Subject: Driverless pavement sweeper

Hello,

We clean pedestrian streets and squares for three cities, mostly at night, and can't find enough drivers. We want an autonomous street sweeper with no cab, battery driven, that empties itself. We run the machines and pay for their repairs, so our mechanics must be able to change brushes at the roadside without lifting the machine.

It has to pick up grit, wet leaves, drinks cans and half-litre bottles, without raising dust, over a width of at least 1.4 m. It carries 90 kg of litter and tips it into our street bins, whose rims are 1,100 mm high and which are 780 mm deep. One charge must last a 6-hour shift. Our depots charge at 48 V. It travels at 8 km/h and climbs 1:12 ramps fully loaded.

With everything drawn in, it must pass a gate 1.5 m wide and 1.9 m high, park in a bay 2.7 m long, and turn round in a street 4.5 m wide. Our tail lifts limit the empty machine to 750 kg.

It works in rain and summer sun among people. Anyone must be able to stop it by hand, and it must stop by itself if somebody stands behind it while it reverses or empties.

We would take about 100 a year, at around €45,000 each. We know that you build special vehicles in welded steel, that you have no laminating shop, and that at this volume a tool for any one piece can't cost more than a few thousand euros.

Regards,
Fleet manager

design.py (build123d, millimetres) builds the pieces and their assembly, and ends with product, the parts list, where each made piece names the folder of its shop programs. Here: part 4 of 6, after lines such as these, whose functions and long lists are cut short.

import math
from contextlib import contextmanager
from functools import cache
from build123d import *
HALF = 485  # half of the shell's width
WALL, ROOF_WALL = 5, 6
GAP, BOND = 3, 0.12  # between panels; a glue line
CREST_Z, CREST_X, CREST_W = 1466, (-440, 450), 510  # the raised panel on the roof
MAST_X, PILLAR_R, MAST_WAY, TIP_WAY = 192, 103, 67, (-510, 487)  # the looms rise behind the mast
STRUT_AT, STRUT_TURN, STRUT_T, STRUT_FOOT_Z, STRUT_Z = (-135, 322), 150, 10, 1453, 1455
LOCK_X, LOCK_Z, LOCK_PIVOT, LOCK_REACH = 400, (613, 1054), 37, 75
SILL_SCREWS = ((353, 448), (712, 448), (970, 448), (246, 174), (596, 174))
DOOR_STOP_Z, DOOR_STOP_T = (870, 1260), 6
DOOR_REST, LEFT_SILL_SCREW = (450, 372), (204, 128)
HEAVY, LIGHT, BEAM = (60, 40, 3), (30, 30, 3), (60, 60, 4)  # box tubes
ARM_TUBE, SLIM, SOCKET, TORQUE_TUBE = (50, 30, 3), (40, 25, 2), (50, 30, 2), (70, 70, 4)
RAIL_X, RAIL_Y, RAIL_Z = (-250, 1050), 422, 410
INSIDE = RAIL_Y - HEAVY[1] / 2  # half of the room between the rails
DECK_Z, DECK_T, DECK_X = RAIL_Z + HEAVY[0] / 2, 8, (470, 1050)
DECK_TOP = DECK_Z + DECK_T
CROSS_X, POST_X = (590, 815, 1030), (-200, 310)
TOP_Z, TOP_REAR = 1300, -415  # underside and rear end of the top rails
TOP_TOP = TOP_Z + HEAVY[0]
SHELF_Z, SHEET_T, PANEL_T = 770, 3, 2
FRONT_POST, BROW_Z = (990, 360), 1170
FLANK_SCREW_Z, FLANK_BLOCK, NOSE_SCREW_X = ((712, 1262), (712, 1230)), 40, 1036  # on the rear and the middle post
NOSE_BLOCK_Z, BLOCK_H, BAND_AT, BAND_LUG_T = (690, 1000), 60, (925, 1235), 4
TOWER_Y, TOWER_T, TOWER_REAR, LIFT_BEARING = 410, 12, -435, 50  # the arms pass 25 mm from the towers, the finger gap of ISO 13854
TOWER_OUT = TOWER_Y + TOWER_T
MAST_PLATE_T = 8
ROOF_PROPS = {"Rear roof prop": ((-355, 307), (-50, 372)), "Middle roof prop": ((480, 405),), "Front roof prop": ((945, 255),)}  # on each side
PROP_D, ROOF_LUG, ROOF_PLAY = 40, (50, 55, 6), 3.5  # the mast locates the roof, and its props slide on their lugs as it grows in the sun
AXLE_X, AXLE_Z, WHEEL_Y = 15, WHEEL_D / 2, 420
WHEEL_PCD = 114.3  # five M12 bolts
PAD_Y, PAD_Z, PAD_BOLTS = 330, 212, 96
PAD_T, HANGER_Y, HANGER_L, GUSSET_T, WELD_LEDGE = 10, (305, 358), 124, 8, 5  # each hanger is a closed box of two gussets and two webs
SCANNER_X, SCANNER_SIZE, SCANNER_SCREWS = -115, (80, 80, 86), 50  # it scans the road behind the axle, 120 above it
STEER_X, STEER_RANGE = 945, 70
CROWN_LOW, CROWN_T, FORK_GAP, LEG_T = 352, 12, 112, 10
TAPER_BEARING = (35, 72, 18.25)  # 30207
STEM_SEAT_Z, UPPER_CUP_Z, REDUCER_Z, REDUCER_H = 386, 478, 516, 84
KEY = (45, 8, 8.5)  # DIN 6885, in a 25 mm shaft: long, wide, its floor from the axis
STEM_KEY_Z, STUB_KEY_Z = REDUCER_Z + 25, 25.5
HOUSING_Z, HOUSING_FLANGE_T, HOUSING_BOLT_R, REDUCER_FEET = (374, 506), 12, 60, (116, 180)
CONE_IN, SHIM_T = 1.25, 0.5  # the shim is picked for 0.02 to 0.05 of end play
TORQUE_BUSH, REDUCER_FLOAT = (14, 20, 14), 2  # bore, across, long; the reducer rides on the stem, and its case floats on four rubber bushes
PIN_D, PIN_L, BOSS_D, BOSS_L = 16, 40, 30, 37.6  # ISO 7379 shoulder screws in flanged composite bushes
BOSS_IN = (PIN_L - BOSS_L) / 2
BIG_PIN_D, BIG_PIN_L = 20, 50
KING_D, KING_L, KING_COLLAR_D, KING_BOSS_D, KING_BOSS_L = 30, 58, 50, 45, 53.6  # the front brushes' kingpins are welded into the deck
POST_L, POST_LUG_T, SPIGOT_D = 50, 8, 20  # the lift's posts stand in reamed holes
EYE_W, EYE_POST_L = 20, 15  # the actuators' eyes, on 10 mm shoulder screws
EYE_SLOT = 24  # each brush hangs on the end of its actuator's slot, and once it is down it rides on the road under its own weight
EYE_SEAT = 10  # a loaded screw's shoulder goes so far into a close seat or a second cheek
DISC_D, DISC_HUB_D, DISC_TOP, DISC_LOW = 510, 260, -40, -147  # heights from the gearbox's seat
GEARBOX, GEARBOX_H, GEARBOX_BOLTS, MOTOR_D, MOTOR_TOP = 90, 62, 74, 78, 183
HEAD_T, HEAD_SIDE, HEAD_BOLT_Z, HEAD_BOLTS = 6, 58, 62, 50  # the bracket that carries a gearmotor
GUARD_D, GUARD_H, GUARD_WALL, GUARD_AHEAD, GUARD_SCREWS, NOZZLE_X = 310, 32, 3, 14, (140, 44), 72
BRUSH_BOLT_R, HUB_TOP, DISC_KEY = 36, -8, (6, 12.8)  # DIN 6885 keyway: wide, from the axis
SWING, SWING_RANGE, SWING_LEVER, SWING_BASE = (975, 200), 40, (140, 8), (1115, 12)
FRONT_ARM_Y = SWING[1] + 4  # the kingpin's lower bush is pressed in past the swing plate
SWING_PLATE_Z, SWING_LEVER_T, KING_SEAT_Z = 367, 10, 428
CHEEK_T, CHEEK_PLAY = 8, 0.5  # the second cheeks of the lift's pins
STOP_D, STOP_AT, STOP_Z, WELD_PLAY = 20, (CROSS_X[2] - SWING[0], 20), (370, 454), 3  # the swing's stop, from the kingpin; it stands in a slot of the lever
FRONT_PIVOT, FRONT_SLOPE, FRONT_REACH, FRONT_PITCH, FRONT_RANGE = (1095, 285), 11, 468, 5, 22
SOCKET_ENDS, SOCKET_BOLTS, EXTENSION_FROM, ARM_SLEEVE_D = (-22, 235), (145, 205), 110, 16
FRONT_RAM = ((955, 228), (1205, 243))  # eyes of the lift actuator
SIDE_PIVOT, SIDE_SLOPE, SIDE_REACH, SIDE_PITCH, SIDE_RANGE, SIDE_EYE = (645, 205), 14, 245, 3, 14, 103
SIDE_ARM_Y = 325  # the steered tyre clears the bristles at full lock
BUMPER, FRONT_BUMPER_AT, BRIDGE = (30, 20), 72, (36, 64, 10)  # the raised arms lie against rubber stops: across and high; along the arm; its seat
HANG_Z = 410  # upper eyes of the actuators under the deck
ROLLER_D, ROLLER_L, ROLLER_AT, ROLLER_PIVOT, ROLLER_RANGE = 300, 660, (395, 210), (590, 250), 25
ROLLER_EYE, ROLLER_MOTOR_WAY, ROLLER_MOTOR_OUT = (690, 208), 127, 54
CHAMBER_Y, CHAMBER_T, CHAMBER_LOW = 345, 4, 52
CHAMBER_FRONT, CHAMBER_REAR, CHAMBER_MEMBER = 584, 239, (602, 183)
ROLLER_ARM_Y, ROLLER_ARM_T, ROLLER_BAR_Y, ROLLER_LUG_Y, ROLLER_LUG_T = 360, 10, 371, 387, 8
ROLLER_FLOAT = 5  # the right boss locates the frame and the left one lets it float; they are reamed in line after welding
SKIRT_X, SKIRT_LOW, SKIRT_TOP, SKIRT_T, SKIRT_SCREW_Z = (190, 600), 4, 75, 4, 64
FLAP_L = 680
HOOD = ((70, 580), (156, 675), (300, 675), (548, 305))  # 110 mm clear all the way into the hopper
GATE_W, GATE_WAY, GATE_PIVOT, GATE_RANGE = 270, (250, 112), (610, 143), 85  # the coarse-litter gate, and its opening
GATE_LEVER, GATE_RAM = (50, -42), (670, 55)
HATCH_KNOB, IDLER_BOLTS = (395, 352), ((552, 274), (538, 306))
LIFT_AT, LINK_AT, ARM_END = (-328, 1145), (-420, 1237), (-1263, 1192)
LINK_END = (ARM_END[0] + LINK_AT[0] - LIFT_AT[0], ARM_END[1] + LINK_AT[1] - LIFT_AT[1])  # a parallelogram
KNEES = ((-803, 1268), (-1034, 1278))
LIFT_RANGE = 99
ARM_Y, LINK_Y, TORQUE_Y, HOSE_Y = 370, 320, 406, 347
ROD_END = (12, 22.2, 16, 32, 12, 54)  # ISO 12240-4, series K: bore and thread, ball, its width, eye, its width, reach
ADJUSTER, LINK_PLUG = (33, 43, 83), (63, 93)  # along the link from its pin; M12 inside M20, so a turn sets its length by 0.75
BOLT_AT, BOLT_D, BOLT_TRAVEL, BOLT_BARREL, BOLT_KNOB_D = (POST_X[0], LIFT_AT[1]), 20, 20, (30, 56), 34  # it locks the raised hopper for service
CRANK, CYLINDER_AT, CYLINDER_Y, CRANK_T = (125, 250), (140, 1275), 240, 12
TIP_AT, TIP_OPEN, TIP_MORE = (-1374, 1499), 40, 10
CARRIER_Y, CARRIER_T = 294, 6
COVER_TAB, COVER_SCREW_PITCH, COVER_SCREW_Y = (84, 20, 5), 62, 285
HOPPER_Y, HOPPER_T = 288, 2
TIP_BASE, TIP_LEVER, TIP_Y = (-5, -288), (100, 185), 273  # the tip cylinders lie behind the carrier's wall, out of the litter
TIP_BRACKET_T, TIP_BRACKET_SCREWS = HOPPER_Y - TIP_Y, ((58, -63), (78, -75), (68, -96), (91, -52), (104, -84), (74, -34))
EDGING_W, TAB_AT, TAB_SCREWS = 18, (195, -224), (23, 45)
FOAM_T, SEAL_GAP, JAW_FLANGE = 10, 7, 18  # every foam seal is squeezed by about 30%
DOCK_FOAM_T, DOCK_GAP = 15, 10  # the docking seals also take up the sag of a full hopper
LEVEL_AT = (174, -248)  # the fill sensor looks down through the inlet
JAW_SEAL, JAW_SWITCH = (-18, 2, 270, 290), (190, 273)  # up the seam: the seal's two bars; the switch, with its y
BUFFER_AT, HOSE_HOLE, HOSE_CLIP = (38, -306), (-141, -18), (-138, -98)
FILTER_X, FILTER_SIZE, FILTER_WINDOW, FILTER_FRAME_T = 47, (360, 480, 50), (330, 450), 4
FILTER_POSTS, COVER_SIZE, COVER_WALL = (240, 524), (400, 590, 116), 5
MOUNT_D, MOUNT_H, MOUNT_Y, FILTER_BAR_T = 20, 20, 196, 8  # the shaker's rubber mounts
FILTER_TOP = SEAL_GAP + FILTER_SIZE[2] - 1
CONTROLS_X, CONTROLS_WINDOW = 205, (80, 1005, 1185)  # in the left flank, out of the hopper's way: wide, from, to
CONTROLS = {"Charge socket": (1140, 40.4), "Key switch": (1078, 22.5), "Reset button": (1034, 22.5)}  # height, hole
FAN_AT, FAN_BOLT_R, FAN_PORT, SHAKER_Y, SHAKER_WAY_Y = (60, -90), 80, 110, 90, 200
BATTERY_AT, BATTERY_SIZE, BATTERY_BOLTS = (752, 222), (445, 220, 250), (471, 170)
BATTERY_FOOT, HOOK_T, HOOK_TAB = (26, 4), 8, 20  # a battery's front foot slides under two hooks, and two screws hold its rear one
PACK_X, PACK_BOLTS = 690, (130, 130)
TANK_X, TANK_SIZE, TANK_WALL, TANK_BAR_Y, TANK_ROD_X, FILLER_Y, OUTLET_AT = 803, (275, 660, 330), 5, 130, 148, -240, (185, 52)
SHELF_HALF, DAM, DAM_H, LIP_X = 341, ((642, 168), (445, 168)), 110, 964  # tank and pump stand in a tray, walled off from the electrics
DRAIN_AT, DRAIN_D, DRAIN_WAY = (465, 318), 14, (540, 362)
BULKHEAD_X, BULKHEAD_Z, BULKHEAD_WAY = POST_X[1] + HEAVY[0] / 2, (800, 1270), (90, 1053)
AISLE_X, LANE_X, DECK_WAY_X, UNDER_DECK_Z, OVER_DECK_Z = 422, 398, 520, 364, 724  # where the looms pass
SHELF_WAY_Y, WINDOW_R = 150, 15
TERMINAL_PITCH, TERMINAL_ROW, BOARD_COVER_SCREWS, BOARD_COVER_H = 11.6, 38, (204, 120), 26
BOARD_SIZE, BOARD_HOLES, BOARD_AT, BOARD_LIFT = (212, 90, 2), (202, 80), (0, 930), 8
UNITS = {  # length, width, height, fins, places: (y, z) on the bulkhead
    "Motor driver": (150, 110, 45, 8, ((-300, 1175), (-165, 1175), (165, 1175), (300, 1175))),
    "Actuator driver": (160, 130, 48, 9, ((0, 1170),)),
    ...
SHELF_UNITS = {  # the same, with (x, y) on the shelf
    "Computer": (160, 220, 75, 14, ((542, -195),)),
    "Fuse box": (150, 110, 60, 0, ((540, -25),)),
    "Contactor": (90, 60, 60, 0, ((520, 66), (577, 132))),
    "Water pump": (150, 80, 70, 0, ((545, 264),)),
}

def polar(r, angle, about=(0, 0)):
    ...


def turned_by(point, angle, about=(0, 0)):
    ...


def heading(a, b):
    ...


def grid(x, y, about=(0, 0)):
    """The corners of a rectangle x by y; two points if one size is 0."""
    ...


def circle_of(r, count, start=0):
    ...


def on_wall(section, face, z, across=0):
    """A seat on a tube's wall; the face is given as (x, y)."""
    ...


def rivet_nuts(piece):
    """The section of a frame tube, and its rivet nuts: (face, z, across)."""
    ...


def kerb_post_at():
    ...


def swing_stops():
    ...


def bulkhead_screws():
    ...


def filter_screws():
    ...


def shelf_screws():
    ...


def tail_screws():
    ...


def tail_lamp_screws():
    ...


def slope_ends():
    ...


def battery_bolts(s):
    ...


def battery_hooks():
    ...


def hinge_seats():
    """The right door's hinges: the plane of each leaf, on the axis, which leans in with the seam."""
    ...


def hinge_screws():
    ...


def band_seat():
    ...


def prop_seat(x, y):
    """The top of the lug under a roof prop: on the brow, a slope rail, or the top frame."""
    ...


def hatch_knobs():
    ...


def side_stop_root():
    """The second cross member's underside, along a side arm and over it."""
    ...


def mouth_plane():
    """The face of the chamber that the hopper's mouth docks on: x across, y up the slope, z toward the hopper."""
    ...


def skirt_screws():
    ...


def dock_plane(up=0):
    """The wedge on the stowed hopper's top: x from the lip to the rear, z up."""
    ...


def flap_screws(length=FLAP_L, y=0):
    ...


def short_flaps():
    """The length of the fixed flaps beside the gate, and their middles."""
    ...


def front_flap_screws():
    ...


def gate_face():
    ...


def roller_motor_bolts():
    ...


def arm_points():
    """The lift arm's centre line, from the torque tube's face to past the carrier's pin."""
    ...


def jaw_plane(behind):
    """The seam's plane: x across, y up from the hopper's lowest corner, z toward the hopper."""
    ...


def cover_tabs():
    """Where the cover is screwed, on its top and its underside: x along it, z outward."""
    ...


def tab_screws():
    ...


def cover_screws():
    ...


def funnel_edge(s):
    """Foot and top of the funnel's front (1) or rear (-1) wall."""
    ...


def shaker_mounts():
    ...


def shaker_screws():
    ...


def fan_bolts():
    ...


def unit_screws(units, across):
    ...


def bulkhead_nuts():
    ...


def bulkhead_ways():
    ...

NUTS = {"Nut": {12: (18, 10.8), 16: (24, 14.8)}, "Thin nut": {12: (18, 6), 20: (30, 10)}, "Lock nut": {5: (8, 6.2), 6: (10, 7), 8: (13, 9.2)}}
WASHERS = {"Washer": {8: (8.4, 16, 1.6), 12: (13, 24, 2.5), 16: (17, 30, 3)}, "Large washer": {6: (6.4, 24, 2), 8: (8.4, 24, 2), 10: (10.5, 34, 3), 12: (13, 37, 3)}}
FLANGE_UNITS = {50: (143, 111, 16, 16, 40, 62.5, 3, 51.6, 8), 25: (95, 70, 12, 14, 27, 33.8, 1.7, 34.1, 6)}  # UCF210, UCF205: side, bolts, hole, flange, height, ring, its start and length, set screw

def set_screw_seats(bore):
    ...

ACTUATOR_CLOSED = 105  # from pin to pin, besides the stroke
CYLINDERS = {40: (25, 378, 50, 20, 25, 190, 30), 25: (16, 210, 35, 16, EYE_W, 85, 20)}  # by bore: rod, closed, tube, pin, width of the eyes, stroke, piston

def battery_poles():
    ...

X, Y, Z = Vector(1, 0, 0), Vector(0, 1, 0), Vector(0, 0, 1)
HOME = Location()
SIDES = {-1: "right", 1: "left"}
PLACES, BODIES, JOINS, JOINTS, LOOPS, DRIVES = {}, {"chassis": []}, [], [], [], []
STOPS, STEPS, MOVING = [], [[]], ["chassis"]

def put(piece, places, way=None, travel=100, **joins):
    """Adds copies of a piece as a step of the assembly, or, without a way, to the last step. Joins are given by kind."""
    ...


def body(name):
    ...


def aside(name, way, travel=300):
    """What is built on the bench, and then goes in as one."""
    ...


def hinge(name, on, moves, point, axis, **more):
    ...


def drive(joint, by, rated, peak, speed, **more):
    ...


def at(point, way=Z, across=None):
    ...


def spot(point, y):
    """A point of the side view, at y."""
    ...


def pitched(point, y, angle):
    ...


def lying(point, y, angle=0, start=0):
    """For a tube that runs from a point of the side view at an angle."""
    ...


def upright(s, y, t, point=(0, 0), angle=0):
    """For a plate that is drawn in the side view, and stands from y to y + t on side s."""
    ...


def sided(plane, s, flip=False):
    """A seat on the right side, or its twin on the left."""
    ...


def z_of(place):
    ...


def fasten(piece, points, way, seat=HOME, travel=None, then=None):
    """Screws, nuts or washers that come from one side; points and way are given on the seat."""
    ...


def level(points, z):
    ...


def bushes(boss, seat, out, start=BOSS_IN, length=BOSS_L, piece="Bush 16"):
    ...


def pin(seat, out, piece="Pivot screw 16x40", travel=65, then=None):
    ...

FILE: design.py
def ram(name, piece, on, moved, base, end, axis, closed, stroke, way, travel=100):
    """An actuator or a cylinder between two eyes. Its motor or its ports lie toward axis x (base - end)."""
    line = (end - base).normalized()
    seat, out = at(base, line, axis.cross(line)), (end - base).length - closed
    with body(name + " case"):
        case = put(piece, seat, way, travel)
    with body(name + " rod"):
        rod = put(piece + " rod", seat * Pos(0, 0, out))
    hinge(name + " eye", on, name + " case", base, axis)
    JOINTS.append({"name": name + " stroke", "type": "slide", "on": name + " case", "moves": name + " rod", "at": end, "axis": line, "range": [-out, stroke - out]})
    LOOPS.append({"between": [name + " rod", moved], "at": end, "axis": axis})
    return [case, rod]


def actuator(name, stroke, on, moved, base, end, axis, out, travel=70, piece=None, pulls=False, seated=0):
    """A linear actuator on two shoulder screws, which come from out. One that pulls its brush up has the screw at its slot's far end."""
    parts = ram(name, piece or f"Actuator {stroke}", on, moved, base, end, axis, ACTUATOR_CLOSED + stroke + EYE_SLOT * pulls, stroke, [-Z * 90] if seated else out, travel)
    for holder, point in ((on, base - out * seated), (moved, end)):
        with body(holder):
            pin(point - out * EYE_W / 2, out, f"Eye screw 10x{EYE_W + seated}", travel)
    return parts


def cylinder(name, piece, bore, on, moved, base, end, way, axis=Y):
    _, closed, *_, stroke, _ = CYLINDERS[bore]
    return ram(name, piece, on, moved, base, end, axis, closed, stroke, way)


def clinch(d, sheet, points, way, seat=HOME):
    places = [seat * at(p, way) for p in points]
    put(f"Clinch nut M{d}", places, z_of(places[0]), 12, press=sheet)


def set_rivet_nuts():
    for piece in ("Middle post", "Shelf member", "Filter member", "Tail member", "Front member", "Brow member"):
        section, nuts = rivet_nuts(piece)
        for k, place in enumerate(PLACES[piece], 1):
            for face in dict.fromkeys(nut[0] for nut in nuts):
                seats = [place * on_wall(section, *nut).location for nut in nuts if nut[0] == face]
                put("Rivet nut", seats, z_of(seats[0]), 20, crimp=f"{piece}-{k}")


def flange_unit(bore, seat, turning, bolt):
    """A flanged bearing, locked on its shaft by two set screws."""
    _, bolts, _, flange, _, ring, *_, d = FLANGE_UNITS[bore]
    with aside(f"bearing {len(PLACES.get(f'Bearing housing {bore}', [])) + 1} on {turning}", z_of(seat), 70):
        put(f"Bearing housing {bore}", seat, Z)
        with body(turning):
            put(f"Bearing ring {bore}", seat)
            for p in set_screw_seats(bore):
                put(f"Set screw M{d}x6", seat * p.offset(6).location, z_of(seat * p.location), 12)
    if bore == LIFT_BEARING:  # its holes are wide for its bolts
        fasten("Washer M12", level(grid(bolts, bolts), flange), Z, seat)
        flange += WASHERS["Washer"][12][2]
    fasten(bolt, level(grid(bolts, bolts), flange), Z, seat)


# ---------------------------------------------------------------- assembly: chassis
# Every screw that has no lock nut goes in with medium thread-locker
# Welded pieces, bushes and nuts go in here one by one; the shop welds and coats a frame first, and then fits its bushes and nuts
# "glue" under a sensor, lamp, lens or antenna is a sealant that can be cut, and "crimp" is the setting of a rivet nut
def weld_chassis():
    rails = {s: put("Side rail", lying((RAIL_X[0], RAIL_Z), s * RAIL_Y), Z) for s in SIDES}
    both = list(rails.values())
    crosses = [put(piece, at((x, -INSIDE, RAIL_Z), Y, Z), Z, weld=both) for piece, x in zip(("Cross member", "Cross member", "Front cross member"), CROSS_X)]
    deck = put("Deck", Pos(0, 0, DECK_Z), Z, weld=crosses)
    put("Swing stop", [Pos(x, y, STOP_Z[0]) for x, y in swing_stops()], Z, weld=deck)
    put("Battery hook", [upright(1, y - HOOK_T / 2, HOOK_T, (x, DECK_TOP)) for x, y in battery_hooks()], Z, weld=deck)
    put("Swing lug", Pos(0, 0, SWING_PLATE_Z + SWING_LEVER_T + EYE_POST_L - 10), X, weld=crosses[2])
    put("Hanger lug", upright(1, EYE_W / 2, 10, (ROLLER_EYE[0], HANG_Z)), -Z, weld=deck)
    put("Hanger lug", upright(1, GATE_RAM[1] - EYE_W / 2 - 10, 10, (GATE_RAM[0], HANG_Z)), -Z, weld=deck)
    front = put("Chamber front", HOME, -Z, 700)
    rear = put("Chamber rear", HOME, -Z, 600)
    hood = put("Hood flange", dock_plane(DOCK_GAP).location, dock_plane().x_dir, 200, weld=[front, rear])
    stay = put("Chamber member", at(spot(CHAMBER_MEMBER, -CHAMBER_Y), Y, X), -Z, 200)
    lug = put("Gate lug", upright(1, gate_seat().Y - (PIN_L + POST_LUG_T) / 2, POST_LUG_T), -Z, weld=stay)
    bushes(put("Pivot boss", at(gate_seat() - Y * BOSS_IN, -Y), -Z, weld=lug), gate_seat(), -Y)
    put("Kerb post", at((round(kerb_post_at().X), -RAIL_Y, DECK_Z), -Z), -Z, 160, weld=rails[-1])
    posts, tops, fronts, pads = {}, {}, {}, []
    for s, rail in rails.items():
        posts[s] = [put(piece, Pos(x, s * RAIL_Y, DECK_Z), Z, weld=rail) for piece, x in zip(("Bolt post" if s > 0 else "Rear post", "Middle post"), POST_X)]
        for post, x, heights in zip(posts[s], POST_X, FLANK_SCREW_Z):
            put("Post sleeve", [at((x, s * INSIDE, z), s * Y) for z in heights], s * Y, 50, weld=post)
        put("Door stop", [at((0, 0, z + DOOR_STOP_T * (s < 0)), s * Z, X) for z in DOOR_STOP_Z], s * Y, weld=posts[s][1])
        tops[s] = put("Top rail", lying((TOP_REAR, TOP_Z + HEAVY[0] / 2), s * RAIL_Y), Z, weld=posts[s])
        tower = put("Tower", upright(s, TOWER_Y, TOWER_T), -s * Y, weld=[posts[s][0], tops[s]])
        put("Link post", at(spot(LINK_AT, s * TOWER_Y), -s * Y), -s * Y, weld=tower)
        side = put("Hatch side" if s > 0 else "Chamber side", upright(s, CHAMBER_Y, CHAMBER_T), -Z, 700, weld=[front, rear, hood, stay, crosses[0]])
        gussets = put("Axle gusset", [at((x - s * GUSSET_T / 2, 0, 0), s * X, s * Y) for x, _ in grid(HANGER_L + GUSSET_T, 0, (AXLE_X, 0))], -s * Y, weld=rail)
        webs = [put(piece, Pos(AXLE_X, 0, 0) * Rot(0, 0, 90 * s), -s * Y, 140, weld=[rail, *gussets]) for piece in ("Outer web", "Inner web")]
        pads.append(put("Axle pad", Pos(AXLE_X, s * PAD_Y, PAD_Z), -Z, weld=gussets + webs))
        root = SIDE_ARM_Y - PIN_L / 2 - POST_L
        lugs = put("Post lug", [upright(s, root + along, POST_LUG_T) for along in (WELD_LEDGE, POST_L - WELD_LEDGE - POST_LUG_T)], X, weld=stay)
        put("Pivot post", at(spot(SIDE_PIVOT, s * root), s * Y), s * Y, weld=lugs)
        put("Stop post", side_bumper_seat(s), -Z, weld=crosses[1])
        clinch(6, side, [spot(p, s * CHAMBER_Y) for p in ([*skirt_screws()[::2], HATCH_KNOB] if s > 0 else skirt_screws())], -s * Y)
        lug = put("Roller lug", upright(s, ROLLER_LUG_Y, ROLLER_LUG_T), -Z, 250, weld=crosses[0])
        seat = spot(ROLLER_PIVOT, s * (ROLLER_BAR_Y + ROLLER_FLOAT * (s > 0)))
        boss = put("Pivot boss", at(seat + s * Y * BOSS_IN, s * Y), s * Y, weld=lug)
        for point, holder in zip(SILL_SCREWS + (LEFT_SILL_SCREW, DOOR_REST) * (s > 0), (rail, rail, rail, side, lug, side, rail)):
            piece, y = ("Long sill post", CHAMBER_Y + CHAMBER_T) if holder == side else ("Sill post", ROLLER_LUG_Y + ROLLER_LUG_T)
            put(piece, at(spot(point, s * y), s * Y), s * Y, 150, weld=holder)
        put("Hanger lug", upright(s, side_ram_y() + EYE_W / 2, 10, (side_eye()[0], HANG_Z)), -Z, weld=deck)
        put("Kingpin", at((SWING[0], s * SWING[1], DECK_Z), -Z), -Z, weld=deck)
        fronts[s] = put("Front post", Pos(FRONT_POST[0], s * FRONT_POST[1], DECK_TOP), Z, weld=deck)
        put("Door jamb", at((FRONT_POST[0] - LIGHT[0] / 2 - 4 * (s > 0), 0, 0), s * X, s * Y), -X, weld=fronts[s])
        bushes(boss, seat, s * Y)
    put("Scanner member", at((SCANNER_X, -HANGER_Y[1], PAD_Z - LIGHT[0] / 2), Y, Z), -Z, weld=pads)
    put("Switch bracket", HOME, Y, weld=posts[1][1])
    fit_safety_bolt(posts[1][0])
    put("Filter member", at((POST_X[0], -INSIDE, SHELF_Z - LIGHT[0] / 2), Y, Z), X, weld=[p[0] for p in posts.values()])
    put("Shelf member", at((POST_X[1], INSIDE, SHELF_Z - HEAVY[1] / 2), -Y, X), X, weld=[p[1] for p in posts.values()])
    tail = put("Tail member", at((TOP_REAR + LIGHT[0] / 2, INSIDE, TOP_TOP - LIGHT[0] / 2), -Y, Z), Z, weld=list(tops.values()))
    put("Front member", at((FRONT_POST[0], LIGHT[0] / 2 - FRONT_POST[1], SHELF_Z - LIGHT[0] / 2), Y, Z), X, weld=list(fronts.values()))
    beam = put("Cylinder beam", at((MAST_X, -INSIDE, TOP_TOP - BEAM[1] / 2), Y, X), Z, weld=list(tops.values()))
    brow = put("Brow member", at((FRONT_POST[0], -FRONT_POST[1] - LIGHT[0] / 2, BROW_Z + LIGHT[0] / 2), Y, Z), Z, weld=list(fronts.values()))
    for s in SIDES:
        slope = put("Slope rail", lying(slope_ends()[0], s * FRONT_POST[1], heading(*slope_ends())), Z, weld=[beam, brow])
        for (x, y), holder, turn in zip(sum(ROOF_PROPS.values(), ()), (tail, tops[s], slope, brow), (180, 90 * s, -90 * s, 0)):
            put("Roof lug", prop_seat(x, s * y).location * Pos(0, 0, -ROOF_LUG[2]) * Rot(0, 0, turn), Z, weld=holder)
        put("Strut bracket", Pos(STRUT_AT[0], 0, 0) * Rot(0, 0, 90 * s), Z, weld=tops[s])
        put("Band lug", upright(s, band_seat() - BAND_LUG_T, BAND_LUG_T, BAND_AT), s * Y, weld=slope)
    put("Cylinder lug", [upright(1, y, CRANK_T) for y in clevis_y()], -Z, weld=beam)
    mast = put("Mast", Pos(MAST_X, 0, TOP_TOP), Z, weld=beam)
    put("Mast plate", Pos(MAST_X, 0, CREST_Z - ROOF_WALL - MAST_PLATE_T), Z, weld=mast)
    for wall, x, screws, way in ((front, CHAMBER_FRONT, front_flap_screws(), -X), (rear, CHAMBER_REAR, flap_screws(), X)):
        clinch(6, wall, [(x, y, z) for y, z in screws], way)
    set_rivet_nuts()
    put("Mouth gasket", mouth_plane().location, mouth_plane().z_dir, glue=rear)
    put("Hood gasket", dock_plane(DOCK_GAP - DOCK_FOAM_T).location, dock_plane().x_dir, 200, glue=hood)
    fit_switch("Level sensor", at((*LEVEL_AT, HOOD[1][1]), -Z))


def fit_switch(piece, seat):
    """An M12 sensor through a wall, between two ring nuts."""
    put(piece, seat, z_of(seat), 50)
    fasten("Switch nut", [(0, 0, 0)], Z, seat)
    fasten("Switch nut", [(0, 0, -SHEET_T)], -Z, seat, 45)


def fit_safety_bolt(post):
    seat = at(spot(BOLT_AT, INSIDE), Y)
    barrel = put("Bolt barrel", seat, Y, weld=post)
    with body("safety bolt"):
        bolt = put("Safety bolt", seat)
    JOINTS.append({"name": "safety bolt", "type": "slide", "on": "chassis", "moves": "safety bolt", "at": seat.position, "axis": -Y, "range": [0, BOLT_TRAVEL], "holds_by": [barrel, bolt]})


def gate_seat():
    return spot(GATE_PIVOT, GATE_RAM[1] - EYE_W / 2 - 10)


def clevis_y():
    return (CYLINDER_Y - BIG_PIN_L / 2, CYLINDER_Y + BIG_PIN_L / 2 - CRANK_T)


def side_bumper_seat(s):
    """Over a raised side arm and square to it, in line with the second cross member; z up."""
    along, _ = side_stop_root()
    return pitched(SIDE_PIVOT, s * SIDE_ARM_Y, SIDE_SLOPE) * Pos(along, 0, SLIM[0] / 2 + BUMPER[1])


def side_ram_y():
    return SIDE_ARM_Y - SLIM[1] / 2 - EYE_POST_L - EYE_W / 2


def side_eye():
    return polar(SIDE_EYE, SIDE_SLOPE, SIDE_PIVOT)


# ---------------------------------------------------------------- assembly: roller
def fit_roller():
    outer = ROLLER_ARM_Y + ROLLER_ARM_T
    with body("roller frame"):
        with aside("roller frame", X, 700):
            bar = put("Roller bar", at(spot(ROLLER_PIVOT, -ROLLER_BAR_Y), Y), Z)
            put("Roller lever", upright(1, EYE_W / 2, 10, ROLLER_PIVOT, heading(ROLLER_PIVOT, ROLLER_EYE)), Y, 400, weld=bar)
            for s, piece in ((-1, "Roller arm"), (1, "Idler root")):
                put(piece, upright(s, ROLLER_ARM_Y, ROLLER_ARM_T), s * Y, weld=bar)
        pin(spot(ROLLER_PIVOT, -ROLLER_BAR_Y), -Y)
        pin(spot(ROLLER_PIVOT, ROLLER_BAR_Y), Y, "Pivot screw 16x50", 75)
        seat = at(spot(ROLLER_AT, -outer), -Y, spot(polar(1, ROLLER_MOTOR_WAY), 0))
        with body("roller"):
            put("Roller brush", at(spot(ROLLER_AT, 0), -Y, Plane(seat).x_dir), [Vector(15, 0, -55), Y * 850])
            with body("chassis"):
                fit_roller_hatch()
            with aside("roller stub", Y, 150):
                stub = at(spot(ROLLER_AT, ROLLER_L / 2 - 50), Y, Plane(seat).x_dir)
                put("Roller stub", stub, Y)
                put("Key", stub * at((KEY[2], 0, STUB_KEY_Z), X, Z), Plane(seat).x_dir, 30)
        motor = put("Roller motor", seat, -Y, 150)
        with body("roller"):
            shaft = put("Roller motor shaft", seat)
        fasten("Cap screw M8x20", [spot(p, -outer - 10) for p in roller_motor_bolts()], -Y)
        put("Idler arm", upright(1, outer, ROLLER_ARM_T), [-X * 4.5, Y * 150])
        fasten("Cap screw M8x20", [spot(p, outer + ROLLER_ARM_T) for p in IDLER_BOLTS], Y)
        flange_unit(25, at(spot(ROLLER_AT, outer + ROLLER_ARM_T), Y, spot(polar(1, ROLLER_MOTOR_WAY + 45), 0)), "roller", "Hex bolt M10x25")
    hinge("roller lift", "chassis", "roller frame", spot(ROLLER_PIVOT, 0), -Y, range=[0, ROLLER_RANGE])
    hinge("roller", "roller frame", "roller", spot(ROLLER_AT, 0), -Y)
    drive("roller lift", actuator("roller actuator", 50, "chassis", "roller frame", spot((ROLLER_EYE[0], HANG_Z), 0), spot(ROLLER_EYE, 0), -Y, -Y), 130, 150, 3)
    drive("roller", [motor, shaft], 11, 18, 3600)
    fit_skirt(-1, skirt_screws())
    fit_flap("Chamber flap", "Flap strip", FLAP_L, at((CHAMBER_REAR - SHEET_T, 0, 0), -X, -Y))
    length, middles = short_flaps()
    for y in middles:
        fit_flap("Short flap", "Short strip", length, at((CHAMBER_FRONT + SHEET_T, y, 0), X, Y))


def fit_skirt(s, screws):
    y = CHAMBER_Y + CHAMBER_T
    put("Side skirt", upright(s, y, SKIRT_T), -Z)
    put("Skirt strip", upright(s, y + SKIRT_T, SHEET_T), s * Y)
    fasten("Button screw M6x16", [spot(p, s * (y + SKIRT_T + SHEET_T)) for p in screws], s * Y)


def fit_roller_hatch():
    (rear, middle, front), y = skirt_screws(), CHAMBER_Y + CHAMBER_T
    with aside("roller hatch", Y, 200):
        hatch = put("Roller hatch", upright(1, CHAMBER_Y, CHAMBER_T), Z)
        put("Hatch tab", upright(1, y, SHEET_T, HATCH_KNOB), Y, weld=hatch)
        clinch(6, hatch, [spot(middle, CHAMBER_Y)], -Y)
        fit_skirt(1, [middle])
    fasten("Star knob M6x16", [spot(HATCH_KNOB, y + SHEET_T), *[spot(p, y + SKIRT_T + SHEET_T) for p in (rear, front)]], Y)


def fit_flap(flap, strip, length, seat):
    put(flap, seat, z_of(seat))
    put(strip, seat * Pos(0, 0, SKIRT_T), z_of(seat))
    fasten("Button screw M6x16", level(flap_screws(length), SKIRT_T + SHEET_T), Z, seat)


def fit_gate():
    seat, (x, y) = at((gate_face(), 0, 0), X, Y), GATE_RAM
    with body("gate"):
        with aside("gate", -Z, 200):
            gate = put("Litter gate", seat * Pos(0, 0, -SHEET_T), Z)
            put("Gate lever", upright(1, gate_seat().Y, 10), X, weld=gate)
            clinch(6, gate, level(flap_screws(GATE_W), -SHEET_T), -Z, seat)
            fit_flap("Gate flap", "Gate strip", GATE_W, seat)
        pin(gate_seat(), -Y)
    hinge("gate", "chassis", "gate", spot(GATE_PIVOT, 0), -Y, range=[0, GATE_RANGE])
    eyes = spot((x, HANG_Z), y), spot(polar(*GATE_LEVER, GATE_PIVOT), y)
    drive("gate", actuator("gate actuator", 100, "chassis", "gate", *eyes, Y, Y, piece="Swing actuator"), 15, 17, 40)  # 500 N on 34 mm at the least


# ---------------------------------------------------------------- assembly: running gear
def wheel(name, end, seat, way):
    with body(name):
        put(end + " rim", seat, way, 400)
        put(end + " tyre", seat)


def fit_axle():
    seats = {s: at((AXLE_X, s * (WHEEL_Y - 5), AXLE_Z), s * Y) for s in SIDES}
    case, shafts = put("Transaxle", Pos(AXLE_X, 0, AXLE_Z), -Z, 200), {}
    for s, side in SIDES.items():
        with body(side + " wheel"):
            shafts[s] = put("Axle shaft", seats[s])
    fasten("Hex bolt M10x20", level(grid(PAD_BOLTS, 2 * PAD_Y, (AXLE_X, 0)), PAD_Z - 12), -Z)
    for s, side in SIDES.items():
        wheel(side + " wheel", "Rear", seats[s] * Pos(0, 0, 5), s * Y)
        with body(side + " wheel"):
            fasten("Hex bolt M12x20", level(circle_of(WHEEL_PCD / 2, 5), 6), Z, seats[s])
        hinge(side + " wheel", "chassis", side + " wheel", (AXLE_X, s * WHEEL_Y, AXLE_Z), Y)
        drive(side + " wheel", [case, shafts[s]], 80, 170, 750, brake=True, **{"with": SIDES[-s] + " wheel"})
    put("Rear scanner", Pos(SCANNER_X, 0, PAD_Z - LIGHT[0]), -X)
    fasten("Cap screw M6x40", level(grid(0, SCANNER_SCREWS, (SCANNER_X, 0)), PAD_Z), Z)


def fit_steering():
    seat, half = Pos(STEER_X, 0, 0), FORK_GAP / 2 + LEG_T
    lower, upper = seat * at((0, 0, STEM_SEAT_Z + TAPER_BEARING[2]), -Z), seat * Pos(0, 0, UPPER_CUP_Z)
    with aside("steering head", Z, 200):
        housing = put("Steering housing", seat, Z)
        for place, way in ((lower, -Z), (upper, Z)):
            put("Bearing cup", place, way, 60, press=housing)
            with body("fork"):
                if way == Z:
                    put("Cone spacer", lower * at((0, 0, CONE_IN), -Z), Z, 120)
                    put("Shim", upper * Pos(0, 0, CONE_IN - SHIM_T), Z, 60)
                put("Bearing cone", place, way, 60)
        for z, way in zip(HOUSING_Z, (-Z, Z)):
            put("Shaft seal", seat * at((0, 0, z), -way), way, 30, press=housing)
    fasten("Cap screw M8x20", level(circle_of(HOUSING_BOLT_R, 4, 45), DECK_TOP + HOUSING_FLANGE_T), Z, seat, 70)
    with body("fork"):
        with aside("fork", -Z, 300):
            crown = put("Fork crown", seat * Pos(0, 0, CROWN_LOW), Z)
            put("Steering stem", seat, Z, weld=crown)
            put("Fork leg", [upright(s, FORK_GAP / 2, LEG_T, (STEER_X, AXLE_Z)) for s in SIDES], -Z, weld=crown)
            hub = at((STEER_X, 0, AXLE_Z), Y)
            wheel("front wheel", "Front", hub, -Z)
            put("Wheel sleeve", hub)
            put("Front axle", hub * Pos(0, 0, -half), -Y, 160)
            fasten("Large washer M10", [(0, 0, half)], Z, hub)
            fasten("Hex bolt M10x20", [(0, 0, half + 3)], Z, hub)
        put("Stem spacer", upper * Pos(0, 0, TAPER_BEARING[2]), Z, 130)
        put("Key", seat * at((KEY[2], 0, STEM_KEY_Z), X, Z), X, 30)
    put("Reducer spacer", [seat * Pos(x, y, DECK_TOP) for x, y in grid(*REDUCER_FEET)], Z)
    fasten("Torque bush", level(grid(*REDUCER_FEET), REDUCER_Z - REDUCER_FLOAT), Z, seat)
    case = put("Steering drive", seat * Pos(0, 0, REDUCER_Z), Z, 120)
    with body("fork"):
        output = put("Steering output", seat * Pos(0, 0, REDUCER_Z))
        fasten("Large washer M10", [(0, 0, REDUCER_Z + REDUCER_H + 4)], Z, seat)
        fasten("Hex bolt M10x20", [(0, 0, REDUCER_Z + REDUCER_H + 7)], Z, seat)
    for piece, out in (("Large washer M8", 0), ("Cap screw M8x90", 2)):
        fasten(piece, level(grid(*REDUCER_FEET), REDUCER_Z - REDUCER_FLOAT + TORQUE_BUSH[2] + out), Z, seat)
    hinge("steering", "chassis", "fork", (STEER_X, 0, STEM_SEAT_Z), Z, range=[-STEER_RANGE, STEER_RANGE])
    hinge("front wheel", "fork", "front wheel", (STEER_X, 0, AXLE_Z), Y)
    drive("steering", [case, output], 70, 140, 30, brake=True)  # its brake is the self-locking worm


# ---------------------------------------------------------------- assembly: disc brushes
def head_bolts(middle, pitch):
    return [polar(x, pitch, middle) for x, _ in grid(HEAD_BOLTS, 0)]


def arm_sleeves(arm, y, points):
    put("Arm sleeve", [at(spot(p, y - SLIM[1] / 2), Y) for p in points], Y, 40, weld=arm)

def brush_head(name, s, bolts, y, pitch, guarded):
    """A gearmotor with its brush, beside an arm whose centre is at y."""
    seat = pitched(bolts, s * (y + SLIM[1] / 2 + HEAD_SIDE), pitch) * Pos(0, 0, -HEAD_BOLT_Z)
    bracket, gearmotor = ("Head bracket", "Disc motor") if guarded else ("Side bracket", "Side motor")
    with aside(name + " head", s * Y, 60):
        put(bracket, seat * Rot(0, 0, 90 + 90 * s), Z)
        fasten("Hex bolt M8x45", [(x, s * (HEAD_T - HEAD_SIDE), HEAD_BOLT_Z) for x, _ in grid(HEAD_BOLTS, 0)], s * Y, seat)
        motor = put(gearmotor, seat, z_of(seat))
        with body(name + " disc"):
            shaft = put(gearmotor + " shaft", seat)
        fasten("Cap screw M6x70", level(grid(GEARBOX_BOLTS, GEARBOX_BOLTS), GEARBOX_H), Z, seat)
        if guarded:
            put("Brush guard", seat, -z_of(seat))
            fasten("Button screw M5x8", level(grid(*GUARD_SCREWS), -HEAD_T - GUARD_WALL), -Z, seat)
            put("Spray nozzle", seat * Pos(NOZZLE_X, 0, 0), z_of(seat), 30)
            fasten("Lock nut M8", [(NOZZLE_X, 0, -HEAD_T)], -Z, seat)
        with body(name + " disc"):
            put("Brush hub", seat, -z_of(seat), 50)
            fasten("Large washer M6", [(0, 0, DISC_TOP)], -Z, seat)
            fasten("Cap screw M6x16", [(0, 0, DISC_TOP - 2)], -Z, seat)
            put("Disc brush", seat, -z_of(seat), 50)
            for piece, out in (("Washer M8", 0), ("Hex bolt M8x30", 1.6)):
                fasten(piece, level(circle_of(BRUSH_BOLT_R, 3, 60), DISC_TOP - 18 - out), -Z, seat)
    fasten("Lock nut M8", [(x, -s * (HEAD_SIDE + SLIM[1]), HEAD_BOLT_Z) for x, _ in grid(HEAD_BOLTS, 0)], -s * Y, seat)
    hinge(name + " disc", MOVING[-1], name + " disc", seat.position, z_of(seat) * -s)
    drive(name + " disc", [motor, shaft], 8, 16, 660)


def fit_side_brush(s):
    name, y = SIDES[s] + " side", SIDE_ARM_Y
    seat = spot(SIDE_PIVOT, s * (y - PIN_L / 2))
    bumper, = fasten("Arm bumper", [(0, 0, 0)], -Z, side_bumper_seat(s))
    with body(name + " arm"), aside(name + " arm", [s * Y * 5, -Z * 400]):
        arm = put("Side arm", lying(SIDE_PIVOT, s * y, SIDE_SLOPE, -22), Z)
        boss = put("Pivot boss", at(seat + s * Y * BOSS_IN, s * Y), s * Y, weld=arm)
        put("Eye post", at(spot(side_eye(), s * (y - SLIM[1] / 2)), -s * Y), -s * Y, weld=arm)
        bushes(boss, seat, s * Y)
        head = polar(SIDE_REACH, SIDE_SLOPE, SIDE_PIVOT)
        arm_sleeves(arm, s * y, head_bolts(head, SIDE_PITCH))
        brush_head(name, s, head, y, SIDE_PITCH, False)
    pin(seat - s * Y * EYE_SEAT, s * Y, "Pivot screw 16x50", 75)
    hinge(name + " lift", "chassis", name + " arm", spot(SIDE_PIVOT, s * y), Y, range=[0, SIDE_RANGE])
    STOPS.append({"joint": name + " lift", "at": 0, "between": [arm, bumper]})
    eyes = spot((side_eye()[0], HANG_Z), s * side_ram_y()), spot(side_eye(), s * side_ram_y())
    drive(name + " lift", actuator(name + " actuator", 50, "chassis", name + " arm", *eyes, -Y, -s * Y, 160, pulls=True), 130, 150, 3)


def fit_front_brush(s):
    name, y = SIDES[s] + " front", FRONT_ARM_Y
    king, seat = Vector(SWING[0], s * SWING[1], KING_SEAT_Z), spot(FRONT_PIVOT, s * (y + PIN_L / 2))
    lever_top, start = SWING_PLATE_Z + SWING_LEVER_T, (KING_L - KING_BOSS_L) / 2
    tip = Vector(*polar(SWING_LEVER[0], s * SWING_LEVER[1], (king.X, king.Y)), lever_top)
    ram_y = y + PIN_L / 2 - EYE_POST_L - EYE_W / 2
    with body(name + " bracket"), aside(name + " bracket", [-Z * 65, X * 500]):
        lever = put("Swing lever", at((king.X, king.Y, SWING_PLATE_Z + SWING_LEVER_T * (s < 0)), s * Z, X), Z)
        boss = put("Kingpin boss", at(king - Z * start, -Z), Z, weld=lever)
        cheek = put("Swing plate", upright(s, y + PIN_L / 2, 10), -Z, weld=lever)
        put("Eye post", at(tip), Z, weld=lever)
        inner = put("Swing cheek", upright(s, y - PIN_L / 2 - CHEEK_PLAY - CHEEK_T, CHEEK_T), -Z, weld=lever)
        bridge = pitched(FRONT_PIVOT, s * y, FRONT_SLOPE) * Pos(FRONT_BUMPER_AT, 0, SOCKET[0] / 2 + BUMPER[1])
        put("Stop bridge", bridge, Z, weld=[cheek, inner])
        put("Seat post", at(spot(FRONT_RAM[0], seat.Y + s * 10), -s * Y), -s * Y, weld=cheek)
        bushes(boss, king, -Z, start, KING_BOSS_L, "Bush 30")
        bumper, = fasten("Arm bumper", [(0, 0, 0)], -Z, bridge)
    for piece, out in (("Large washer M12", 0), ("Hex bolt M12x30", 3)):
        fasten(piece, [king - Z * (KING_L + out)], -Z, travel=45, then=X * 45)
    with body(name + " arm"), aside(name + " arm", X):
        arm = put("Front arm", lying(FRONT_PIVOT, s * y, FRONT_SLOPE, SOCKET_ENDS[0]), Z)
        boss = put("Pivot boss", at(seat - s * Y * BOSS_IN, -s * Y), s * Y, weld=arm)
        put("Arm lug", upright(s, ram_y + EYE_W / 2, 10, FRONT_PIVOT, FRONT_SLOPE), -Z, weld=arm)
        put("Arm cheek", upright(s, y - SOCKET[1] / 2 - CHEEK_T, CHEEK_T, FRONT_PIVOT, FRONT_SLOPE), -s * Y, weld=arm)
        bushes(boss, seat, -s * Y)
        place = lying(FRONT_PIVOT, s * y, FRONT_SLOPE, EXTENSION_FROM)
        put("Hose band", lying(FRONT_PIVOT, s * y, FRONT_SLOPE, SOCKET_ENDS[1] - 14), z_of(place), 30, clamp=arm)
        *bolts, head = [polar(along, FRONT_SLOPE, FRONT_PIVOT) for along in (*SOCKET_BOLTS, FRONT_REACH)]
        with aside(name + " extension", z_of(place), 150):
            arm_sleeves(put("Arm extension", place, Z), s * y, bolts + head_bolts(head, FRONT_PITCH))
        for piece, side, out in (("Large washer M8", s, 0), ("Hex bolt M8x50", s, 2), ("Large washer M8", -s, 0), ("Lock nut M8", -s, 2)):
            fasten(piece, [spot(p, s * y + side * (SOCKET[1] / 2 + out)) for p in bolts], side * Y)
        brush_head(name, s, head, y, FRONT_PITCH, True)
    with body(name + " bracket"):
        pin(seat, -s * Y, "Pivot screw 16x50", 75)
        fasten("Thin nut M12", [seat + s * Y * 10], s * Y)
    lift = actuator(name + " lift actuator", 100, name + " bracket", name + " arm", *(spot(p, s * ram_y) for p in FRONT_RAM), Y, -s * Y, seated=EYE_SEAT)
    high = Z * (EYE_POST_L + EYE_W / 2)
    swing = actuator(name + " swing actuator", 100, "chassis", name + " bracket", Vector(SWING_BASE[0], s * SWING_BASE[1], lever_top) + high, tip + high, s * Z, Z, piece="Swing actuator")
    hinge(name + " swing", "chassis", name + " bracket", king, s * Z, range=[0, SWING_RANGE])
    hinge(name + " lift", name + " bracket", name + " arm", spot(FRONT_PIVOT, s * y), Y, range=[0, FRONT_RANGE])
    STOPS.extend({"joint": name + " swing", "at": end, "between": [lever, f"Swing stop-{1 + (s > 0)}"]} for end in (0, SWING_RANGE))
    STOPS.append({"joint": name + " lift", "at": 0, "between": [arm, bumper]})
    drive(name + " swing", swing, 45, 54, 14)  # 500 N on 109 mm at the least; a knock drives its ball screw back as far as the stop
    drive(name + " lift", lift, 100, 120, 5)  # 2500 N on 48 mm at the least


def fit_kerb_sensor():
    point = kerb_post_at()
    x = round(point.X)
    put("Kerb sensor", Pos(x, -RAIL_Y, point.Z), -Y, 200)
    fasten("Hex bolt M8x140", [(x, -RAIL_Y, DECK_Z)], Z)


# ---------------------------------------------------------------- assembly: equipment
def fit_deck_equipment():
    put("Deck grommet", Pos(DECK_WAY_X, 0, DECK_Z), Z, 30)
    put("Power pack", Pos(PACK_X, 0, DECK_TOP), Z, 900)
    fasten("Cap screw M8x12", level(grid(*PACK_BOLTS, (PACK_X, 0)), DECK_TOP + 4), Z)
    for s in SIDES:
        place = Pos(BATTERY_AT[0], s * BATTERY_AT[1], DECK_TOP)
        battery = put("Battery", place, [-X * 22, Z * 32, -X * 38, s * Y * 450])
        put("Terminal boot", [place * Pos(p) for p in battery_poles()], Z, 20, press=battery)
        fasten("Cap screw M8x12", level(battery_bolts(s), DECK_TOP + BATTERY_FOOT[1]), Z, travel=270)


def fit_filter():
    seat = Pos(FILTER_X, 0, SHELF_Z)
    with aside("filter box", Z, 260):
        top = put("Filter frame", seat, Z)
        sides = put("Funnel side", [upright(s, FILTER_WINDOW[1] / 2, 2) for s in SIDES], -Z, weld=top)
        for s, piece in ((-1, "Funnel wall"), (1, "Funnel front")):
            low, high = funnel_edge(s)
            put(piece, pitched(low, 0, heading(low, high)) * Pos(0, 0, -2 * (s > 0)), -Z, 300, weld=sides)
        neck = put("Neck flange", dock_plane(DOCK_GAP).location, -Z, weld=sides)
        put("Filter post", [seat * Pos(x, y, FILTER_FRAME_T) for x, y in grid(*FILTER_POSTS)], Z, weld=top)
        put("Neck gasket", dock_plane(DOCK_GAP - DOCK_FOAM_T).location, -Z, glue=neck)
        put("Filter seal", seat * Pos(0, 0, FILTER_FRAME_T), Z, glue=top)
        clinch(6, top, level(cover_screws(), 0), -Z, seat)
    fasten("Cap screw M6x20", level(filter_screws(), SHELF_Z + FILTER_FRAME_T), Z)
    seat *= Pos(0, 0, FILTER_FRAME_T)
    put("Filter", seat, Z)
    lid, bars = seat * Pos(0, 0, FILTER_TOP), SHEET_T + MOUNT_H
    with aside("shaker", Z, 100):
        put("Shaker frame", lid, Z)
        put("Shaker", lid * Pos(0, SHAKER_Y, SHEET_T), Z)
        fasten("Button screw M5x16", level(shaker_screws(), 0), -Z, lid)
        fasten("Lock nut M5", level(shaker_screws(), 2 * SHEET_T), Z, lid)
        for x, y in shaker_mounts():
            for piece, way in (("Mount foot", Z), ("Mount rubber", None), ("Mount stud", None)):
                put(piece, lid * at((x, y, bars), -Z), way)
        fasten("Button screw M6x8", level(shaker_mounts(), 0), -Z, lid)
        put("Filter bar", [lid * Pos(x, 0, bars) for x, _ in grid(FILTER_POSTS[0], 0)], Z)
        fasten("Lock nut M6", level(shaker_mounts(), bars + FILTER_BAR_T), Z, lid)
    fasten("Star knob M6x20", level(grid(*FILTER_POSTS), bars + FILTER_BAR_T), Z, lid)
    with aside("filter cover", Z, 120):
        rim_seat = seat * Pos(0, 0, SEAL_GAP)
        cover = put("Filter cover", rim_seat, Z)
        put("Cover gasket", rim_seat * Pos(0, 0, -FOAM_T), -Z, glue=cover)
        put("Grommet 10", rim_seat * Pos(0, SHAKER_WAY_Y, COVER_SIZE[2] - COVER_WALL), Z, 20)
        put("Fan", rim_seat * Pos(*FAN_AT, COVER_SIZE[2]), Z)
        for piece, out in (("Large washer M6", 0), ("Button screw M6x16", 2)):
            fasten(piece, level(fan_bolts(), COVER_SIZE[2] - COVER_WALL - out), -Z, rim_seat)
    fasten("Cover sleeve", level(cover_screws(), 0), Z, seat)
    for piece, out in (("Large washer M6", 0), ("Star knob M6x25", 2)):
        fasten(piece, level(cover_screws(), COVER_WALL + out), Z, rim_seat)


def fit_units(units, seat, across):
    for piece, size in units.items():
        put(piece, [seat * Pos(*p, SHEET_T) * Rot(0, 0, 90 * across) for p in size[4]], z_of(seat))
    fasten("Cap screw M5x10", level(unit_screws(units, across), SHEET_T + 3), Z, seat)


def fit_electrics():
    wall = at((BULKHEAD_X, 0, 0), X, Y)
    with aside("switch panel", [X * 60, Y * 950]):
        panel = put("Bulkhead", wall, X)
        clinch(5, panel, level(bulkhead_nuts(), 0), -Z, wall)
        put("Grommet 40", [wall * Pos(*p) for p in bulkhead_ways()], X, 20)
        board = wall * Pos(*BOARD_AT, BOARD_LIFT)
        put("Standoff", [board * Pos(x, y, -BOARD_LIFT) for x, y in grid(*BOARD_HOLES)], -X, 30, press=panel)
        put("Board pad", [board * Pos(x, 10 - TERMINAL_ROW, SHEET_T - BOARD_LIFT) for x, _ in grid(BOARD_SIZE[0] / 3, 0)], X, 30, glue=panel)  # they back the terminals against a screwdriver
        put("Control board", board, X)
        fasten("Cap screw M3x6", level(grid(*BOARD_HOLES), BOARD_SIZE[2]), Z, board)
        put("Board cover", wall * Pos(*BOARD_AT, SHEET_T), X)
        fasten("Cap screw M5x35", level(grid(*BOARD_COVER_SCREWS, BOARD_AT), SHEET_T + BOARD_COVER_H), Z, wall)
        fit_units(UNITS, wall, True)
    fasten("Cap screw M6x16", level(bulkhead_screws(), SHEET_T), Z, wall)
    seat, top = Pos(0, 0, SHELF_Z), SHEET_T + TANK_SIZE[2]
    with aside("shelf", [X * 35, Z * 25, X * 715]):
        shelf = put("Shelf", seat, Z)
        put("Shelf dam", seat * Pos(0, 0, SHEET_T + DAM_H / 2) * Rot(-90, 0, 0), Z, weld=shelf)
        put("Shelf lip", seat * at((LIP_X, 0, SHEET_T), X, Y), Z, weld=shelf)
        put("Drain spigot", seat * at((*DRAIN_AT, SHEET_T), -Z), -Z, 40, weld=shelf)
        clinch(5, shelf, level(unit_screws(SHELF_UNITS, False), 0), -Z, seat)
    fasten("Cap screw M6x16", level(shelf_screws(), SHEET_T), Z, seat)
    put("Shelf grommet", [seat * Pos(AISLE_X - 10, s * SHELF_WAY_Y) for s in SIDES], Z, 20)
    fit_units(SHELF_UNITS, seat, False)
    with aside("tank", [Z * 26, X * 450]):
        place = seat * Pos(TANK_X, 0, SHEET_T)
        tank = put("Water tank", place, Z)
        put("Tank cap", place * Pos(0, FILLER_Y, TANK_SIZE[2] + 26), Z, 30, press=tank)
        put("Tank outlet", place * at((-TANK_SIZE[0] / 2, *OUTLET_AT), -X), -X, 30, press=tank)
    put("Tank bar", [seat * at((TANK_X - TANK_ROD_X - 15, s * TANK_BAR_Y, top + LIGHT[1] / 2), X, Y) for s in SIDES], Z)
    rods = grid(2 * TANK_ROD_X, 2 * TANK_BAR_Y, (TANK_X, 0))
    put("Tie rod", [seat * Pos(x, y, top + LIGHT[1] + 14) for x, y in rods], Z, 400)
    for s in SIDES:
        for piece, out in (("Large washer M8", 0), ("Lock nut M8", -2)):  # only snug, for the tank is soft
            fasten(piece, level([p for p in rods if p[1] * s > 0], out), -Z, seat)
    fasten("Lock nut M8", level(rods, top + LIGHT[1]), Z, seat)


# ---------------------------------------------------------------- assembly: hopper lift
def big_pin(point):
    seat = spot(point, CYLINDER_Y + BIG_PIN_L / 2)
    pin(seat, -Y, "Kingpin 20x50", 80)
    fasten("Washer M16", [seat], Y, travel=30)
    fasten("Nut M16", [seat + Y * 3], Y, travel=30)


def fit_lift():
    points, lean = arm_points(), heading(LIFT_AT, KNEES[0])
    across = spot(polar(1, lean), 0)
    with body("lift frame"), aside("lift frame", -X):
        beam = put("Torque tube", at(spot(LIFT_AT, -TORQUE_Y), Y, across), Z)
        put("Lift crank", [upright(1, y, CRANK_T, LIFT_AT, lean) for y in clevis_y()], Y, 200, weld=beam)
        put("Lock lug", upright(1, INSIDE - GAP - CRANK_T, CRANK_T, LIFT_AT, lean), Y, weld=beam)
        for s in SIDES:
            end = at(spot(LIFT_AT, s * (TORQUE_Y - 2)), s * Y, across)
            plug = put("Tube plug", end * Pos(0, 0, -12), s * Y, weld=beam)
            put("Lift stub", end, s * Y, weld=plug)
            last = beam
            for piece, a, b in zip(("Arm root", "Arm middle", "Arm end"), points, points[1:]):
                last = put(piece, lying(a, s * ARM_Y, heading(a, b)), -X, weld=last)
            put("Arm clip", lying(KNEES[0], s * ARM_Y, lean, -14) * Rot(90, 0, 0) * Rot(0, -90 * s, 0), s * Y, 60, clamp=f"Arm root-{1 + (s > 0)}")
            seat = spot(ARM_END, s * (ARM_Y - PIN_L / 2))
            bushes(put("Pivot boss", at(seat + s * Y * BOSS_IN, s * Y), s * Y, weld=last), seat, s * Y)
    for s in SIDES:
        flange_unit(LIFT_BEARING, at(spot(LIFT_AT, s * TOWER_OUT), s * Y, X), "lift frame", "Hex bolt M12x30")
    crank = polar(*CRANK, LIFT_AT)
    parts = cylinder("lift cylinder", "Lift cylinder", 40, "chassis", "lift frame", spot(CYLINDER_AT, CYLINDER_Y), spot(crank, CYLINDER_Y), [-Z * 200, -Y * 70])
    big_pin(CYLINDER_AT)
    with body("lift frame"):
        big_pin(crank)
    hinge("lift", "chassis", "lift frame", spot(LIFT_AT, 0), -Y, range=[0, LIFT_RANGE], after={"tip": -TIP_OPEN})
    drive("lift", parts, 1500, 1640, 8, brake=True)  # 150 bar on 87 mm at the top; its brake is the load-holding valve


def weld_carrier():
    seat, outer = pitched(TIP_AT, 0, 0), CARRIER_Y + CARRIER_T
    wall = put("Carrier wall", seat, Z)
    for s in SIDES:
        side = put("Carrier side", upright(s, CARRIER_Y, CARRIER_T, TIP_AT), s * Y, weld=wall)
        put("Cover tab", [seat * p.location * Pos(0, s * COVER_SCREW_Y * p.y_dir.Y, -COVER_TAB[2]) * Rot(0, 0, 90 - 90 * s * p.y_dir.Y) for p in cover_tabs()], -s * Y, weld=side)
        put("Carrier post", at(spot(ARM_END, s * outer), s * Y), s * Y, weld=side)
        put("Link seat", at(spot(LINK_END, s * CARRIER_Y), -s * Y), -s * Y, weld=side)
        put("Tip post", at(on_carrier(TIP_BASE, s * CARRIER_Y), -s * Y), -s * Y, weld=side)
        put("Grommet 30", at(on_carrier(HOSE_HOLE, s * CARRIER_Y), s * Y), s * Y, 20)
        for piece, way in (("Carrier buffer", s * Y), ("Buffer stud", None)):
            put(piece, at(on_carrier(BUFFER_AT, s * outer), s * Y), way)
        fasten("Lock nut M8", [on_carrier(BUFFER_AT, s * CARRIER_Y)], -s * Y)
        fasten("Button screw M6x8", [on_carrier(HOSE_CLIP, s * outer)], s * Y)
    face = seat * jaw_plane(SEAL_GAP).location
    fit_switch("Jaw switch", face * Pos(*JAW_SWITCH[::-1]))
    put("Jaw seal", face, z_of(face), 30, glue=wall)


def on_carrier(point, y, turn=0):
    return spot(turned_by(point, turn, TIP_AT), y)


def weld_hopper():
    seat, half, skin = pitched(TIP_AT, 0, TIP_OPEN), CARRIER_Y - 1.2, HOPPER_Y + HOPPER_T
    hinge_tube = put("Hinge tube", seat * at((0, -half, 0), Y), Z)
    top = put("Hopper top", seat, z_of(seat), weld=hinge_tube)
    floor = put("Hopper floor", seat, -z_of(seat))
    rim_plate = put("Jaw rim", seat * jaw_plane(0).location, -z_of(seat * jaw_plane(0).location), weld=hinge_tube)
    for s in SIDES:
        put("Tip bracket", upright(s, TIP_Y, TIP_BRACKET_T, TIP_AT, TIP_OPEN), s * Y, 40)
        side = put("Hopper side", upright(s, HOPPER_Y, HOPPER_T, TIP_AT, TIP_OPEN), s * Y, weld=[hinge_tube, top, floor, rim_plate])
        for piece in ("Top edging", "Heel edging"):
            put(piece, upright(s, skin, HOPPER_T, TIP_AT, TIP_OPEN), s * Y, weld=side)
        put("Bush 16", at(spot(TIP_AT, s * half), s * Y), s * Y, 30, press=hinge_tube)
        fasten("Button screw M6x16", [on_carrier(p, s * skin, TIP_OPEN) for p in TIP_BRACKET_SCREWS], s * Y)
        put("Hopper tab", at(on_carrier(TAB_AT, s * skin, TIP_OPEN), s * Y, spot(polar(1, 2 * TIP_OPEN), 0)), s * Y)
        fasten("Button screw M5x12", [on_carrier(p, s * (skin + HOPPER_T), TIP_OPEN) for p in tab_screws()], s * Y)
        fasten("Lock nut M5", [on_carrier(p, s * HOPPER_Y, TIP_OPEN) for p in tab_screws()], -s * Y, then=Vector(-120, 0, -340))


def fit_link(s):
    """With the hopper home, the adjuster is turned until the seals are squeezed evenly, and then locked."""
    name, line = SIDES[s] + " link", lying(LINK_AT, s * LINK_Y, heading(LINK_AT, LINK_END))
    ball, seat, back = at(spot(LINK_AT, s * LINK_Y), -s * Y), spot(LINK_END, s * (CARRIER_Y + CARRIER_T)), -z_of(line)
    with body(name), aside(name, Z, 60):
        bar = put("Lift link", line * Pos(0, 0, LINK_PLUG[1]), Z)
        put("Link plug", line * Pos(0, 0, LINK_PLUG[0]), back, weld=bar)
        bushes(put("Pivot boss", at(seat + s * Y * BOSS_IN, s * Y), s * Y, weld=bar), seat, s * Y)
        with aside(name + " end", back, 40):
            put("Rod end", line, Z)
            with body("chassis"):
                put("Rod end ball", ball)
            put("Thin nut M12", line * Pos(0, 0, ADJUSTER[0] - NUTS["Thin nut"][12][1]), -back, 40)
            put("Link adjuster", line, -back, 40)
            put("Thin nut M20", line * Pos(0, 0, LINK_PLUG[0] - NUTS["Thin nut"][20][1]), -back, 40)
    for piece, out in (("Large washer M12", 0), ("Hex bolt M12x40", 3)):
        fasten(piece, [(0, 0, ROD_END[2] / 2 + out)], Z, ball)
    with body("carrier"):
        pin(seat - s * Y * EYE_SEAT, s * Y, "Pivot screw 16x50", 75)
        for piece, out in (("Washer M12", 0), ("Nut M12", 2.5)):
            fasten(piece, [seat - s * Y * (EYE_SEAT + out)], -s * Y, then=-X * 260)
    hinge(name, "carrier", name, spot(LINK_END, s * LINK_Y), -Y)
    LOOPS.append({"between": [name, "chassis"], "at": ball.position, "axis": -Y, "type": "ball"})


def fit_hopper():
    outer, cylinders = CARRIER_Y + CARRIER_T, []
    with aside("clamshell", [Z * 500]):
        with body("carrier"):
            weld_carrier()
        with body("hopper"), aside("hopper", [Vector(12, 0, 16), spot(polar(300, 50), 0)]):
            weld_hopper()
        with body("carrier"):
            put("Hinge rod", at(spot(TIP_AT, -outer), Y), Y, 2 * outer + 20)
            for s in SIDES:
                fasten("Large washer M6", [spot(TIP_AT, s * outer)], s * Y)
                fasten("Button screw M6x20", [spot(TIP_AT, s * (outer + 2))], s * Y)
    for s, side in SIDES.items():
        fit_link(s)
        with body("carrier"):
            pin(spot(ARM_END, s * (outer + POST_L - EYE_SEAT)), s * Y, "Pivot screw 16x50", 75)
            base, end = on_carrier(TIP_BASE, s * TIP_Y), on_carrier(polar(*TIP_LEVER), s * TIP_Y, TIP_OPEN)
            cylinders.append(cylinder(side + " tip cylinder", "Tip cylinder", 25, "carrier", "hopper", *(p - s * Y * EYE_W / 2 for p in (base, end)), -s * Y, -s * Y))
            pin(base, -s * Y, "Pivot screw 16x20")
            with body("hopper"):
                pin(end, -s * Y, "Pivot screw 16x20")
    with body("carrier"):
        seat = pitched(TIP_AT, 0, 0)
        put("Carrier back", seat, -X, 320)
        for tab in cover_tabs():
            fasten("Button screw M5x8", level(grid(COVER_SCREW_PITCH, 2 * COVER_SCREW_Y), HOPPER_T), Z, seat * tab.location)
    hinge("carrier", "lift frame", "carrier", spot(ARM_END, 0), -Y)
    hinge("tip", "carrier", "hopper", spot(TIP_AT, 0), -Y, range=[-TIP_OPEN, TIP_MORE])
    drive("tip", cylinders[0], 360, 400, 15, brake=True)


# ---------------------------------------------------------------- assembly: shell
def fit_tail():
    x = TOP_REAR - PANEL_T
    with aside("tail panel", -X, 330):
        panel = put("Tail panel", at((x, 0, 0), X, Y), Z)
        clinch(6, panel, [(TOP_REAR, *p) for p in hatch_knobs()], X)
    seat = at((x, 0, TOP_TOP - 15), -X, Y)
    put("Tail lamp", seat, -X)
    fasten("Cap screw M6x25", level(tail_lamp_screws(), 10), Z, seat, 90)
    put("Filter hatch", HOME, -X, 330)
    fasten("Star knob M6x20", [(x - PANEL_T, *p) for p in hatch_knobs()], -X)
    fasten("Star knob M6x20", level(tail_screws(), SHELF_Z - LIGHT[0] - PANEL_T), -Z)


def fit_controls():
    face = HALF - WALL - SEAL_GAP
    for (piece, (z, _)), nut in zip(CONTROLS.items(), ("Socket nut", "Key switch nut", "Reset button nut")):
        put(piece, at((CONTROLS_X, face, z), Y), Y, 60)
        put(nut, at((CONTROLS_X, face - SHEET_T, z), -Y), -Y, 50)
    put("Socket cap", PLACES["Charge socket"][0], Y, 30, press="Charge socket-1")
    put("Switch seal", upright(1, face, FOAM_T), Y, 40, glue="Switch bracket-1")


def fit_door(s):
    side, leaves, locks = SIDES[s], hinge_seats(), []
    with aside(side + " door", [-X * 3, s * Y * 200]):
        with body(side + " door"):
            door = put(side.title() + " door", HOME, Z)
            for p in leaves:
                put("Door leaf", sided(p, s, True).location, -s * Y, glue=door)
                with body("chassis"):
                    put("Fixed leaf", sided(Plane(p.origin, x_dir=X, z_dir=p.z_dir), s, True).location)
            for which, z, up in zip((" lower lock", " upper lock"), LOCK_Z, (-1, 1)):
                seat, pivot = at((LOCK_X, s * HALF, z), s * Y, -s * up * X), at((LOCK_X, s * HALF, z + up * LOCK_PIVOT), s * Y, -X)
                put("Lock case", seat, s * Y, 40)
                with body(side + which):
                    put("Lock spindle", pivot)
                    cam = put("Lock cam", pivot, -s * Y, 30)
                    fasten("Button screw M5x8", [(0, 0, -19.1)], -Z, pivot)
                put("Lock clamp", seat * Pos(0, -20, 0), -s * Y, 30)
                fasten("Button screw M5x8", [(0, -20, -WALL - 14)], -Z, seat)
                hinge(side + which, side + " door", side + which, pivot.position, up * Y, range=[0, 90], holds_by=[cam, f"{side.title()} flank-1"])
                locks.append(side + which)
    fasten("Button screw M5x10", [(FRONT_POST[0] - LIGHT[0] / 2, -s * p.Y, p.Z) for p in hinge_screws()], X)
    axis = sided(leaves[0], s, True)
    hinge(side + " door", "chassis", side + " door", axis.origin, axis.z_dir, range=[0, 80], after=dict.fromkeys(locks, 90), holds_by=[cam, f"{side.title()} flank-1"])
